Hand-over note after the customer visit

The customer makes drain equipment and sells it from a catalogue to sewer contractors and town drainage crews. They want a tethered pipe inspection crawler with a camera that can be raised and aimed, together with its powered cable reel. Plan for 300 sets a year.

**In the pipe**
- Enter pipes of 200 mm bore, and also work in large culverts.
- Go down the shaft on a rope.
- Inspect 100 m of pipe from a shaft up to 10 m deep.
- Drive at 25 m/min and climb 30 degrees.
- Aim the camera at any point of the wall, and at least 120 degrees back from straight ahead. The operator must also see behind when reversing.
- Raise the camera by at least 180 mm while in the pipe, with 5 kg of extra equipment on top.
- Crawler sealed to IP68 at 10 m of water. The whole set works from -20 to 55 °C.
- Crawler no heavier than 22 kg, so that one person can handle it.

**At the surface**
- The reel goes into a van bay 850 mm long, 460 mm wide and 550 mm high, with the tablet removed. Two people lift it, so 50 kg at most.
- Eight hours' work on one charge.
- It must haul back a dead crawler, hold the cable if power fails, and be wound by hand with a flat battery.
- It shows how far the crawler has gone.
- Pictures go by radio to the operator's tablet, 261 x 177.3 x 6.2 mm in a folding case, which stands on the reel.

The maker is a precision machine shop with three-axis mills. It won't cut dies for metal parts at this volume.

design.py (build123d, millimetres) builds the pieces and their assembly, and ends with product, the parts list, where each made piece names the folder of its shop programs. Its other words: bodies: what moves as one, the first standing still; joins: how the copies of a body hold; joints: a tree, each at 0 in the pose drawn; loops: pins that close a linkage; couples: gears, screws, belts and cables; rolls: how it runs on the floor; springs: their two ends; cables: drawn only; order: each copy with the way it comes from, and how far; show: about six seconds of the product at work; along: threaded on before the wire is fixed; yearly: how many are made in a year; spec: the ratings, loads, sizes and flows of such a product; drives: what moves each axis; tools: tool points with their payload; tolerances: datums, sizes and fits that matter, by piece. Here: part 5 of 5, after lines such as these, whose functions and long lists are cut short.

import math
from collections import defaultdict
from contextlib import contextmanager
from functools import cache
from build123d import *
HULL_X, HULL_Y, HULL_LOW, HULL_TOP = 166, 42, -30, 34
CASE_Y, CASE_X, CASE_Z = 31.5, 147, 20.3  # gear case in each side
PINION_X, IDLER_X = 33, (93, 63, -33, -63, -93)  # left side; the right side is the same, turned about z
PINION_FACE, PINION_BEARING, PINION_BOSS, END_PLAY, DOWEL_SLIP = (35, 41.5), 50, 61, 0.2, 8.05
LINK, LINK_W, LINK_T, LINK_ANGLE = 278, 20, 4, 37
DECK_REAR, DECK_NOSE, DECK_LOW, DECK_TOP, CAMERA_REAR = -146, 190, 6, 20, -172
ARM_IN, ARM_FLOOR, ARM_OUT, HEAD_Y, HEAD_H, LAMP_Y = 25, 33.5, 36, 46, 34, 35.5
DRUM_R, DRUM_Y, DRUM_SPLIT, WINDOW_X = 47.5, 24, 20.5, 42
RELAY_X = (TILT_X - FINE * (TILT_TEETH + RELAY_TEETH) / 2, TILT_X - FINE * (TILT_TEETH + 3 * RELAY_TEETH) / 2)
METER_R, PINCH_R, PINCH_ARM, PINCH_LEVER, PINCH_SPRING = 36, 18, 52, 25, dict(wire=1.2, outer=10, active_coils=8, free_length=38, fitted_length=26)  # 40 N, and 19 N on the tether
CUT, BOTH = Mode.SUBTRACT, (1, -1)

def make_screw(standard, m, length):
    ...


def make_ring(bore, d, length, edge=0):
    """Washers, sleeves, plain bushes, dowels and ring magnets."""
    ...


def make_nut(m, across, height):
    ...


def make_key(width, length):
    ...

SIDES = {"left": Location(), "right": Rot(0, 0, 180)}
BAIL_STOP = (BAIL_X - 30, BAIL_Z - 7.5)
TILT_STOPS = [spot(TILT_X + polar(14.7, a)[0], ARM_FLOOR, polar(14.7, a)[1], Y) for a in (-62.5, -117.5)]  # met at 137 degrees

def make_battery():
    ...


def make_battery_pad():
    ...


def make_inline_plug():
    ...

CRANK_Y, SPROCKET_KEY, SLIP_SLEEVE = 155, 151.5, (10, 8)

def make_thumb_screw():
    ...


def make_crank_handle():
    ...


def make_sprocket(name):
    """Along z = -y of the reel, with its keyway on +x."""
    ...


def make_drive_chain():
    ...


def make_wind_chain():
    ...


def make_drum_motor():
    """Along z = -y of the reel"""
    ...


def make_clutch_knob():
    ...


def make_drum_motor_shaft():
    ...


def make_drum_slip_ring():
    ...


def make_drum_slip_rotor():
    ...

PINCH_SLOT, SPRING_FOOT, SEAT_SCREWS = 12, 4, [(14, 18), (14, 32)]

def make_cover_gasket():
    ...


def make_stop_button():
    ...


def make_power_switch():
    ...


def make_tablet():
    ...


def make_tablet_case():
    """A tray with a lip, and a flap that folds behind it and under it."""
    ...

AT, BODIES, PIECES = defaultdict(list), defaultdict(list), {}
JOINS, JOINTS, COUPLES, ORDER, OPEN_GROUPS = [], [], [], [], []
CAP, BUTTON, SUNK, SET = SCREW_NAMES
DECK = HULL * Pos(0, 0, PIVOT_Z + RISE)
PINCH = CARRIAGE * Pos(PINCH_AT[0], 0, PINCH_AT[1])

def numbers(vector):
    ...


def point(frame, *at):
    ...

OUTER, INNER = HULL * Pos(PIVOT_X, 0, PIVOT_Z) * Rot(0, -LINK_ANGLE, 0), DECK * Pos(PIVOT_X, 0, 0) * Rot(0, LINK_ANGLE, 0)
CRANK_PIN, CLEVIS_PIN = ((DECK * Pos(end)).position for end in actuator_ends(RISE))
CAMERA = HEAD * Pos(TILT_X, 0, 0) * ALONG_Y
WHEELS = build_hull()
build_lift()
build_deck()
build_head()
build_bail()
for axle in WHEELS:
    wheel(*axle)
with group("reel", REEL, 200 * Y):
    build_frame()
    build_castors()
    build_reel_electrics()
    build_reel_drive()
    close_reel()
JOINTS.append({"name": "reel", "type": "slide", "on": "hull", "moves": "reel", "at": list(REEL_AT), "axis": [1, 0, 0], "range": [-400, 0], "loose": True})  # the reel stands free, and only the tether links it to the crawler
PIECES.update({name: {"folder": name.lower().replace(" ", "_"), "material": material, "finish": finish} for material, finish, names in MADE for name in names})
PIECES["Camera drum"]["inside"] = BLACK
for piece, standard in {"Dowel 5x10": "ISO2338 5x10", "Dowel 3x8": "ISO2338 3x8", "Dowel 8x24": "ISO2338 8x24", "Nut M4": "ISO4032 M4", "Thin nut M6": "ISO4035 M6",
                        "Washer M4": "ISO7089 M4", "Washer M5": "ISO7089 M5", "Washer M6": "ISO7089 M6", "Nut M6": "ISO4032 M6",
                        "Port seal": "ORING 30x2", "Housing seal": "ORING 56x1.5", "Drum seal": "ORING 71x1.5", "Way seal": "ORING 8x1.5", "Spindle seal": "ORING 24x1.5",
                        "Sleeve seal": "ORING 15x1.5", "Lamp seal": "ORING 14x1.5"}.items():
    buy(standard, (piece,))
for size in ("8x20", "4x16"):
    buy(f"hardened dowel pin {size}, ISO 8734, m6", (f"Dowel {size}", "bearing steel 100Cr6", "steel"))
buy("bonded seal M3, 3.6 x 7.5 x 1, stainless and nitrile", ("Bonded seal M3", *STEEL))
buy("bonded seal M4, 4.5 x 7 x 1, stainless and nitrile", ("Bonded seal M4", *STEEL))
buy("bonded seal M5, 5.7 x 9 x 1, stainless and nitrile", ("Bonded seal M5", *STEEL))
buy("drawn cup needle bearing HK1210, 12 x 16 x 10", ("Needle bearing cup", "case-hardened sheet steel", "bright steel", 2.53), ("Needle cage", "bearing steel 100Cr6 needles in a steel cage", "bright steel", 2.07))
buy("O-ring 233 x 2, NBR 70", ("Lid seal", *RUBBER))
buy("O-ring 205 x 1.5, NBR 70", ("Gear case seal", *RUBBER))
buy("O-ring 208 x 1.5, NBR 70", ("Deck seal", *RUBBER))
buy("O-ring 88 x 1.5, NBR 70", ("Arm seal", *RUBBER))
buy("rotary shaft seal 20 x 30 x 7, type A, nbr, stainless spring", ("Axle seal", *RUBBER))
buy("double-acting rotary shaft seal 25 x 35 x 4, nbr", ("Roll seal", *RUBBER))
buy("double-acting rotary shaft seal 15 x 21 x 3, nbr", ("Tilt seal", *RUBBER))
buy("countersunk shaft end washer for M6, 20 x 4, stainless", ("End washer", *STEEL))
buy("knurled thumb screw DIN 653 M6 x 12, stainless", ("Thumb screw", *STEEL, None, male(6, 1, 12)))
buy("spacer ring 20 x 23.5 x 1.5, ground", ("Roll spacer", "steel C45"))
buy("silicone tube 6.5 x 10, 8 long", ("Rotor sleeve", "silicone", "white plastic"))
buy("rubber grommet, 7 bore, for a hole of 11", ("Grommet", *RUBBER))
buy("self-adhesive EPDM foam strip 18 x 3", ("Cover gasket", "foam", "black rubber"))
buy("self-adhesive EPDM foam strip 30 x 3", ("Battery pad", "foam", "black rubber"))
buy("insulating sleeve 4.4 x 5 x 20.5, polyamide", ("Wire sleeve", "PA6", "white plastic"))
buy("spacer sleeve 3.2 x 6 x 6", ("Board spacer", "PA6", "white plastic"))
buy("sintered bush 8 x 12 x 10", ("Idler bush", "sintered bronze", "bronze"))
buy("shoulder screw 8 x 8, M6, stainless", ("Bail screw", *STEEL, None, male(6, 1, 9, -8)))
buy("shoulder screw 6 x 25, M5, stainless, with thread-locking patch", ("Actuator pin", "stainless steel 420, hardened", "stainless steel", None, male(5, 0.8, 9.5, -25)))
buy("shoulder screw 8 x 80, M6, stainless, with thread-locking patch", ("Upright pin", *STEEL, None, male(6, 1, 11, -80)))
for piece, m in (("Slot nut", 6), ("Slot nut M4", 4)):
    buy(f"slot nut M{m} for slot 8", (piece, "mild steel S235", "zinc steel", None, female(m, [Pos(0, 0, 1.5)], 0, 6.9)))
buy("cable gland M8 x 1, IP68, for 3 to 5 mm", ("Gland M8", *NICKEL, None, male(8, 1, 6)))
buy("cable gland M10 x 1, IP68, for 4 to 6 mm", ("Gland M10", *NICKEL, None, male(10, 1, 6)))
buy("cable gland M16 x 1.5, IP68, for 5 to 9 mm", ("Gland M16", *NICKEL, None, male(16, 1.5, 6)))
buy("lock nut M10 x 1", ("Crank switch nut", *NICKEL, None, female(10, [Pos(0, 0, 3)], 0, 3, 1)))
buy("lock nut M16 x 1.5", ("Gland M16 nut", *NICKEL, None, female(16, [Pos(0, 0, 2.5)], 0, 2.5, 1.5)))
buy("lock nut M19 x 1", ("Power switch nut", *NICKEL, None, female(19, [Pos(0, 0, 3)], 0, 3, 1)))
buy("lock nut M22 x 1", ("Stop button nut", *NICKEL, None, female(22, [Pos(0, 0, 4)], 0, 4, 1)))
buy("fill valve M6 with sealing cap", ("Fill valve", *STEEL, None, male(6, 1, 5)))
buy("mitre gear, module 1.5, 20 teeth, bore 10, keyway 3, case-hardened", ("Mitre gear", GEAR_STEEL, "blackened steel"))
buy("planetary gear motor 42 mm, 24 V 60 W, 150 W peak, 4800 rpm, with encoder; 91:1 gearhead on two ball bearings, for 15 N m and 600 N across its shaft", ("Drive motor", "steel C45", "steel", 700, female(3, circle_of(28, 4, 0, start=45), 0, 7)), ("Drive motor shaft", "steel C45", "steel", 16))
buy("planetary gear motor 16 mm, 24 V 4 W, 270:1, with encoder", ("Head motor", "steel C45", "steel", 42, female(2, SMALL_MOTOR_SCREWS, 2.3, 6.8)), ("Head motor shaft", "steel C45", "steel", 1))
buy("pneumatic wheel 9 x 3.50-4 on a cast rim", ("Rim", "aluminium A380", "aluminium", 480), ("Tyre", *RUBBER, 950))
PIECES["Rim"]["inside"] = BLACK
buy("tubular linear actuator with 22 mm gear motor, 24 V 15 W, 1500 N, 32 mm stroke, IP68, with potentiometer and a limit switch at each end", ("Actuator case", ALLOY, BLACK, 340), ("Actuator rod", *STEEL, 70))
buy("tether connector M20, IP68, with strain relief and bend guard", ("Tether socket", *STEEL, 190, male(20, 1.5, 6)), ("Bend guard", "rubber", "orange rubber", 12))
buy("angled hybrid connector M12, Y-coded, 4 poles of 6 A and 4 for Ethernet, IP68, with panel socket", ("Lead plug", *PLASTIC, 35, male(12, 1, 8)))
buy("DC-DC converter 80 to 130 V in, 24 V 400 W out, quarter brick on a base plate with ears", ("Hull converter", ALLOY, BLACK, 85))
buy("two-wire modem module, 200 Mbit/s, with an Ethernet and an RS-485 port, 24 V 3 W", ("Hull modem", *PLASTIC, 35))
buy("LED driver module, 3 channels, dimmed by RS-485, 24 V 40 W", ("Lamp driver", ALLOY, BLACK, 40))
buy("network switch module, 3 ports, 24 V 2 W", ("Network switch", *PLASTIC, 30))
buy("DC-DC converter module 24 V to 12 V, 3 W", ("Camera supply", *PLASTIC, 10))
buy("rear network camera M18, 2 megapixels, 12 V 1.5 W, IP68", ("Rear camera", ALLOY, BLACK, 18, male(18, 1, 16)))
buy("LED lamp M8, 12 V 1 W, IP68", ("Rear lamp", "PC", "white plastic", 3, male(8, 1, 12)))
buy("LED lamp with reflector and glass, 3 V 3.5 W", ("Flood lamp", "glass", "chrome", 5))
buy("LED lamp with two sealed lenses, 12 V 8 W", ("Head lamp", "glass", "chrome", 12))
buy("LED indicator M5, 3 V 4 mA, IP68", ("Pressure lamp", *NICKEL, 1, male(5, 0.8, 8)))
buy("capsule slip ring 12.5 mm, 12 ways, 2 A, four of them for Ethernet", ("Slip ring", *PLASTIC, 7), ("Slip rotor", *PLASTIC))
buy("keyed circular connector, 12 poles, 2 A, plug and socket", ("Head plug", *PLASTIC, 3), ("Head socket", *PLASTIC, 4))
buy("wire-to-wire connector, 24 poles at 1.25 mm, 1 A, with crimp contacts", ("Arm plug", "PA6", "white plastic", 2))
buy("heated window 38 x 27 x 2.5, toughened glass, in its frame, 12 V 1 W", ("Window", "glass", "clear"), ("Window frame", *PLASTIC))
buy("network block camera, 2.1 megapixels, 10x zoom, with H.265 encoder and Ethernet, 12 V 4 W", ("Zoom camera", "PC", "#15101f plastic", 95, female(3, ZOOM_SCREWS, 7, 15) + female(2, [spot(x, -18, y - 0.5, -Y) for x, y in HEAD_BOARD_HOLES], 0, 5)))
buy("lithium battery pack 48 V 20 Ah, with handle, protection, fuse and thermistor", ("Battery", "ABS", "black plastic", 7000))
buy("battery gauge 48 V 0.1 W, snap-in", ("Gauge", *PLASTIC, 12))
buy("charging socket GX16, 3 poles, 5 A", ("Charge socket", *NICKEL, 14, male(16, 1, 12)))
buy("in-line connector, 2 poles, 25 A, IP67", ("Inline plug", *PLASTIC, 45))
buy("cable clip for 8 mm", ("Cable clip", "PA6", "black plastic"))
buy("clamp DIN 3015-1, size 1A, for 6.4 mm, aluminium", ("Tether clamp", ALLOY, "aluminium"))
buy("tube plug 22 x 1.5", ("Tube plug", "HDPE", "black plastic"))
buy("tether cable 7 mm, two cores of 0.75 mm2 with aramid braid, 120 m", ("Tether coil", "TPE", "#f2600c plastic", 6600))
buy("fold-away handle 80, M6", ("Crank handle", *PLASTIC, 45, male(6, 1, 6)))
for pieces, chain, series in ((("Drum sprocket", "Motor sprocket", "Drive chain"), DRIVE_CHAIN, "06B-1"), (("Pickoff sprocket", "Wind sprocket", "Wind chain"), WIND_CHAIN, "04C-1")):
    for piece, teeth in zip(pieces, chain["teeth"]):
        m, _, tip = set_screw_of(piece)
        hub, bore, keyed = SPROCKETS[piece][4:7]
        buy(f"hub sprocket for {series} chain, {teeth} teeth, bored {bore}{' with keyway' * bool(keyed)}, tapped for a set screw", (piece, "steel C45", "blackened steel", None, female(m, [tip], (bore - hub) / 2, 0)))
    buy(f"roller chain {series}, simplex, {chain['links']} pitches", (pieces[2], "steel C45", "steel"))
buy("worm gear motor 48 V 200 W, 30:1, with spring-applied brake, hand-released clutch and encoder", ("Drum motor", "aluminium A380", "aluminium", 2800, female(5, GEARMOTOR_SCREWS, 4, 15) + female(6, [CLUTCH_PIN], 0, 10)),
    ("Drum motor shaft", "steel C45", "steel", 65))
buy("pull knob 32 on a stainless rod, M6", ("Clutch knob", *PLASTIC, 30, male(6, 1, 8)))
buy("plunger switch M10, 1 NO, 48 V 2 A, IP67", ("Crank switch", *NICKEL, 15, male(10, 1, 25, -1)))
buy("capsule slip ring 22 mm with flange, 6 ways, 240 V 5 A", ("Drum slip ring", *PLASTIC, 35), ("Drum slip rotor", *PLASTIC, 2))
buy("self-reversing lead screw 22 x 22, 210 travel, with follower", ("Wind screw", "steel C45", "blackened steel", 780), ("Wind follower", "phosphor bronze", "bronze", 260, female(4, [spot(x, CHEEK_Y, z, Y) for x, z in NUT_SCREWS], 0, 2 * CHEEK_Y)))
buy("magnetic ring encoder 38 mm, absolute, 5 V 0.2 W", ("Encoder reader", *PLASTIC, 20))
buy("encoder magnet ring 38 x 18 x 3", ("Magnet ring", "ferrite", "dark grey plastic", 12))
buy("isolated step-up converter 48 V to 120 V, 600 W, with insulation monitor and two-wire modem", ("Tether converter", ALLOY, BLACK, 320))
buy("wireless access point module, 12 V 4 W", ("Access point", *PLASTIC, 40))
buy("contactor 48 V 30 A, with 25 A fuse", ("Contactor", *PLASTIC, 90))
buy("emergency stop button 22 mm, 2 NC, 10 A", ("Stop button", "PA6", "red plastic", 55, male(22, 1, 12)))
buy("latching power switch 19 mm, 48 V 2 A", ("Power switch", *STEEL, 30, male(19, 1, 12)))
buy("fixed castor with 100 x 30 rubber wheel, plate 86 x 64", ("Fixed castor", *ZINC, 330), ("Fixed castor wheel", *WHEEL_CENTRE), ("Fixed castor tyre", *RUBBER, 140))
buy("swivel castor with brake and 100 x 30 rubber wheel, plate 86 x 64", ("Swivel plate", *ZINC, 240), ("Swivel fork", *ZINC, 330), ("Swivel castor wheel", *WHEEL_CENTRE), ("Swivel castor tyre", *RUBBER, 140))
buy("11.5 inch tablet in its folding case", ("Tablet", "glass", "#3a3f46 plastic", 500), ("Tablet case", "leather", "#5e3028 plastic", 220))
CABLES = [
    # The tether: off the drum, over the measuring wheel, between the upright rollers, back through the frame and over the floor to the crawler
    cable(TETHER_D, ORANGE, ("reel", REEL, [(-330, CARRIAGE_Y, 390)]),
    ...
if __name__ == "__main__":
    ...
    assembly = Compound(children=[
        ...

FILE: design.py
        *[where * make_key(6, 18) for where in AT["Key 6x18"]],  # Key 6x18
        *[where * make_ring(6.8, SLIP_SLEEVE[0] + 0.1, SLIP_SLEEVE[1]) for where in AT["Rotor sleeve"]],  # Rotor sleeve
        *[where * make_sprocket("Pickoff sprocket") for where in AT["Pickoff sprocket"]],  # Pickoff sprocket
        *[where * make_sprocket("Drum sprocket") for where in AT["Drum sprocket"]],  # Drum sprocket
        *[where * make_sprocket("Wind sprocket") for where in AT["Wind sprocket"]],  # Wind sprocket
        *[where * make_drum_motor() for where in AT["Drum motor"]],  # Drum motor
        *[where * make_drum_motor_shaft() for where in AT["Drum motor shaft"]],  # Drum motor shaft
        *[where * make_sprocket("Motor sprocket") for where in AT["Motor sprocket"]],  # Motor sprocket
        *[where * make_drum_slip_ring() for where in AT["Drum slip ring"]],  # Drum slip ring
        *[where * make_drum_slip_rotor() for where in AT["Drum slip rotor"]],  # Drum slip rotor
        *[where * make_drive_chain() for where in AT["Drive chain"]],  # Drive chain
        *[where * make_wind_chain() for where in AT["Wind chain"]],  # Wind chain
        *[where * make_crank_handle() for where in AT["Crank handle"]],  # Crank handle
        *[where * make_thumb_screw() for where in AT["Thumb screw"]],  # Thumb screw
        *[where * make_clutch_knob() for where in AT["Clutch knob"]],  # Clutch knob
        *[where * make_cover_gasket() for where in AT["Cover gasket"]],  # Cover gasket
        *[where * make_stop_button() for where in AT["Stop button"]],  # Stop button
        *[where * make_nut(22, 26, 4) for where in AT["Stop button nut"]],  # Stop button nut
        *[where * make_power_switch() for where in AT["Power switch"]],  # Power switch
        *[where * make_nut(19, 22, 3) for where in AT["Power switch nut"]],  # Power switch nut
        *[where * make_battery() for where in AT["Battery"]],  # Battery
        *[where * make_battery_pad() for where in AT["Battery pad"]],  # Battery pad
        *[where * make_inline_plug() for where in AT["Inline plug"]],  # Inline plug
        *[where * make_tablet() for where in AT["Tablet"]],  # Tablet
        *[where * make_tablet_case() for where in AT["Tablet case"]],  # Tablet case
        *[where * make_screw(BUTTON, 4, 10) for where in AT["Button screw M4x10, thread lock"]],  # Button screw M4x10, thread lock
        *[where * make_screw(BUTTON, 4, 16) for where in AT["Button screw M4x16, thread lock"]],  # Button screw M4x16, thread lock
        *[where * make_screw(BUTTON, 4, 8) for where in AT["Button screw M4x8, thread lock"]],  # Button screw M4x8, thread lock
        *[where * make_screw(BUTTON, 5, 10) for where in AT["Button screw M5x10, thread lock"]],  # Button screw M5x10, thread lock
        *[where * make_screw(BUTTON, 5, 8) for where in AT["Button screw M5x8"]],  # Button screw M5x8
        *[where * make_screw(BUTTON, 6, 20) for where in AT["Button screw M6x20, thread lock"]],  # Button screw M6x20, thread lock
        *[where * make_screw(CAP, 2.5, 20) for where in AT["Cap screw M2.5x20, thread lock"]],  # Cap screw M2.5x20, thread lock
        *[where * make_screw(CAP, 2.5, 6) for where in AT["Cap screw M2.5x6, thread lock"]],  # Cap screw M2.5x6, thread lock
        *[where * make_screw(CAP, 2.5, 8) for where in AT["Cap screw M2.5x8, thread lock"]],  # Cap screw M2.5x8, thread lock
        *[where * make_screw(CAP, 2, 6) for where in AT["Cap screw M2x6"]],  # Cap screw M2x6
        *[where * make_screw(CAP, 2, 6) for where in AT["Cap screw M2x6, thread lock"]],  # Cap screw M2x6, thread lock
        *[where * make_screw(CAP, 3, 10) for where in AT["Cap screw M3x10"]],  # Cap screw M3x10
        *[where * make_screw(CAP, 3, 10) for where in AT["Cap screw M3x10, thread lock"]],  # Cap screw M3x10, thread lock
        *[where * make_screw(CAP, 3, 12) for where in AT["Cap screw M3x12, thread lock"]],  # Cap screw M3x12, thread lock
        *[where * make_screw(CAP, 3, 5) for where in AT["Cap screw M3x5, thread lock"]],  # Cap screw M3x5, thread lock
        *[where * make_screw(CAP, 3, 6) for where in AT["Cap screw M3x6, thread lock"]],  # Cap screw M3x6, thread lock
        *[where * make_screw(CAP, 4, 10) for where in AT["Cap screw M4x10, thread lock"]],  # Cap screw M4x10, thread lock
        *[where * make_screw(CAP, 4, 12) for where in AT["Cap screw M4x12, thread lock"]],  # Cap screw M4x12, thread lock
        *[where * make_screw(CAP, 4, 20) for where in AT["Cap screw M4x20, thread lock"]],  # Cap screw M4x20, thread lock
        *[where * make_screw(CAP, 4, 25) for where in AT["Cap screw M4x25, thread lock"]],  # Cap screw M4x25, thread lock
        *[where * make_screw(CAP, 4, 35) for where in AT["Cap screw M4x35, thread lock"]],  # Cap screw M4x35, thread lock
        *[where * make_screw(CAP, 4, 8) for where in AT["Cap screw M4x8, thread lock"]],  # Cap screw M4x8, thread lock
        *[where * make_screw(CAP, 5, 10) for where in AT["Cap screw M5x10"]],  # Cap screw M5x10
        *[where * make_screw(CAP, 5, 12) for where in AT["Cap screw M5x12, thread lock"]],  # Cap screw M5x12, thread lock
        *[where * make_screw(CAP, 5, 16) for where in AT["Cap screw M5x16, thread lock"]],  # Cap screw M5x16, thread lock
        *[where * make_screw(CAP, 5, 20) for where in AT["Cap screw M5x20, thread lock"]],  # Cap screw M5x20, thread lock
        *[where * make_screw(CAP, 5, 8) for where in AT["Cap screw M5x8, thread lock"]],  # Cap screw M5x8, thread lock
        *[where * make_screw(CAP, 6, 12) for where in AT["Cap screw M6x12, thread lock"]],  # Cap screw M6x12, thread lock
        *[where * make_screw(CAP, 6, 16) for where in AT["Cap screw M6x16, thread lock"]],  # Cap screw M6x16, thread lock
        *[where * make_screw(CAP, 6, 25) for where in AT["Cap screw M6x25, thread lock"]],  # Cap screw M6x25, thread lock
        *[where * make_screw(CAP, 6, 40) for where in AT["Cap screw M6x40, thread lock"]],  # Cap screw M6x40, thread lock
        *[where * make_screw(SUNK, 3, 10) for where in AT["Countersunk screw M3x10, thread lock"]],  # Countersunk screw M3x10, thread lock
        *[where * make_screw(SUNK, 4, 10) for where in AT["Countersunk screw M4x10, thread lock"]],  # Countersunk screw M4x10, thread lock
        *[where * make_screw(SUNK, 4, 12) for where in AT["Countersunk screw M4x12, thread lock"]],  # Countersunk screw M4x12, thread lock
        *[where * make_screw(SUNK, 5, 12) for where in AT["Countersunk screw M5x12, thread lock"]],  # Countersunk screw M5x12, thread lock
        *[where * make_screw(SUNK, 6, 12) for where in AT["Countersunk screw M6x12, thread lock"]],  # Countersunk screw M6x12, thread lock
        *[where * make_screw(SUNK, 6, 16) for where in AT["Countersunk screw M6x16, thread lock"]],  # Countersunk screw M6x16, thread lock
        *[where * make_screw(SET, 4, 4) for where in AT["Set screw M4x4, thread lock"]],  # Set screw M4x4, thread lock
        *[where * make_screw(SET, 5, 8) for where in AT["Set screw M5x8, thread lock"]],  # Set screw M5x8, thread lock

        *[where * make_screw(SET, 6, 6) for where in AT["Set screw M6x6, thread lock"]],  # Set screw M6x6, thread lock
    ])

product = {
    "name": "Pipeline inspection crawler with powered cable reel",
    "yearly": 300,
    "pieces": PIECES,
    "bodies": dict(BODIES),
    "joins": JOINS,
    "joints": JOINTS,
    "loops": [{"between": ["hull", "inner links"], "type": "slot", "at": point(INNER, LINK, 0, 0), "axis": [0, 1, 0], "along": [1, 0, 0]},
              {"between": ["deck", "outer links"], "type": "slot", "at": point(OUTER, LINK, 0, 0), "axis": [0, 1, 0], "along": [1, 0, 0]},
              {"between": ["actuator rod", "inner links"], "at": numbers(CRANK_PIN), "axis": [0, 1, 0]}],
    "couples": COUPLES,
    "drives": [*[{"joint": f"{name} drive", "by": [f"Drive motor-{k + 1}", f"Drive motor shaft-{k + 1}"], "rated": 9, "peak": 16, "speed": 263} for k, name in enumerate(SIDES)],
               {"joint": "lift", "by": ["Actuator case-1", "Actuator rod-1"], "rated": 1500, "peak": 2000, "speed": 2.5, "brake": True},
               {"joint": "head roll", "by": ["Head motor-2", "Head motor shaft-2"], "rated": 1.1, "peak": 1.7, "speed": 36},
               {"joint": "head tilt", "by": ["Head motor-1", "Head motor shaft-1"], "rated": 0.55, "peak": 0.85, "speed": 40},
               {"joint": "drum", "by": ["Drum motor-1", "Drum motor shaft-1"], "rated": 26, "peak": 45, "speed": 250, "brake": True}],
    "tools": [{"on": "Deck lid-1", "at": point(DECK, 20, 0, DECK_TOP + 6.5), "payload_kg": 5}, {"on": "Window-1", "at": point(CAMERA, WINDOW_X, 0, 0), "payload_kg": 0}],
    "rolls": {"along": [1, 0, 0], "wheels": [["left drive", "Tyre-1"], ["right drive", "Tyre-4"], ["left rear wheel", "Tyre-2"], ["right rear wheel", "Tyre-3"]]},
    # Rails. 48 V, 20 A: battery > pigtail > contactor with its 25 A fuse > reel board and tether converter, each by its own lead.
    #   Power switch, stop button and crank switch lie in series with the contactor's coil; when it drops, the drum motor's brake closes and the clutch stays in.
    #   Reel board: drum motor (bridge, 12 A peak), its brake (low-side switch, 0.5 A) and encoder; the length encoder; 12 V and RS-485 for the access point.
    # 120 V, 4.5 A, with the data on it: tether converter > drum slip ring > tether > hull modem > hull converter.
    # 24 V, 16 A: hull converter > drive board. Drive board: both wheel motors (bridges, capped at 5.6 A each, for 16 N m a side) and their encoders; the actuator (bridge, 1.1 A),
    #   and its potentiometer, by the lid's lead (its own limit switches end its stroke); the deck, by the coiled lead (2.5 A).
    # Deck, 24 V: network switch; camera supply, which gives the rear camera 12 V; lamp driver, for flood lamps, rear lamps and, through the slip ring, head lamps.
    # Head board, 24 V, 0.8 A through the slip ring: roll and tilt motors (bridges, 0.3 A each) and their encoders; an inclinometer, which finds their zero;
    #   the head's pressure sensor and both pressure lamps; 12 V for zoom camera and window.
    # Pictures, by Ethernet: zoom camera > arm plug > slip ring > head plug > network switch (with the rear camera) > coiled lead > hull modem > tether > tether converter > access point > tablet.
    # Commands, by RS-485: hull modem > drive board > coiled lead > lamp driver > head plug > slip ring > arm plug > head board.
    "springs": [{"copy": "Pinch spring-1", "from": ["pinch yoke", point(PINCH, PINCH_LEVER, 0, SPRING_FOOT)], "to": ["carriage", point(PINCH, PINCH_LEVER, 0, SPRING_FOOT + PINCH_SPRING["fitted_length"])]}],
    "cables": CABLES,
    # Dowels are tight (m6 in JS6); those of the idlers also locate the gear covers. N7 holds the outer rings in the roll housing and the reel's bearing housings
    "tolerances": {"Hull": {"features": [{"at": point(side, x, CASE_Y - 3, 0), "d": 8, "size": "JS6", "position": 0.04} for side in SIDES.values() for x in IDLER_X]},
                   "Gear cover": {"features": [{"at": [x, HULL_Y + 2, 0], "d": DOWEL_SLIP, "position": 0.04} for x in IDLER_X]},
                   "Fork": {"features": [*[{"at": point(p, 0, 0, -2), "d": 3, "size": "JS6"} for p in TILT_STOPS], *[{"at": [x, 3 - ARM_FLOOR, 0], "d": 4, "size": "JS6"} for x in RELAY_X]]},
                   "Bail lug": {"features": [{"at": [*BAIL_STOP, 0], "d": 5, "size": "JS6"}]},
                   "Pinch yoke": {"features": [{"at": [PINCH_ARM, s * 9, 0], "d": 8, "size": "JS6"} for s in BOTH]},
                   "Roll housing": {"features": [{"at": [0, 0, z], "d": 32, "size": "N7"} for z in (229, 237.5)]},
                   "Bearing housing": {"features": [{"at": [0, 0, 143], "d": 32, "size": "N7"}]}},
    "order": ORDER,
    "show": [{"move": {"lift": -16}, "seconds": 1},
             {"light": True, "move": {"roll": 300, "reel": -300, "drum": 120}, "seconds": 2},
             {"move": {"lift": 12}, "seconds": 1.5},
             {"move": {"head tilt": 100}, "seconds": 1},
             {"move": {"head roll": 360}, "seconds": 2},
             {"move": {"head tilt": -60}, "seconds": 1}],
    "spec": {"grams": 64700,  # crawler 19 kg, reel 45 kg, tablet 0.7 kg
             "ip": 68,  # the crawler's; the reel stays above ground and is only splash-proof
             "volts": 48, "watts": 800, "run_hours": 8, "use": "outdoor", "celsius": [-20, 55], "ambient": 55},
}
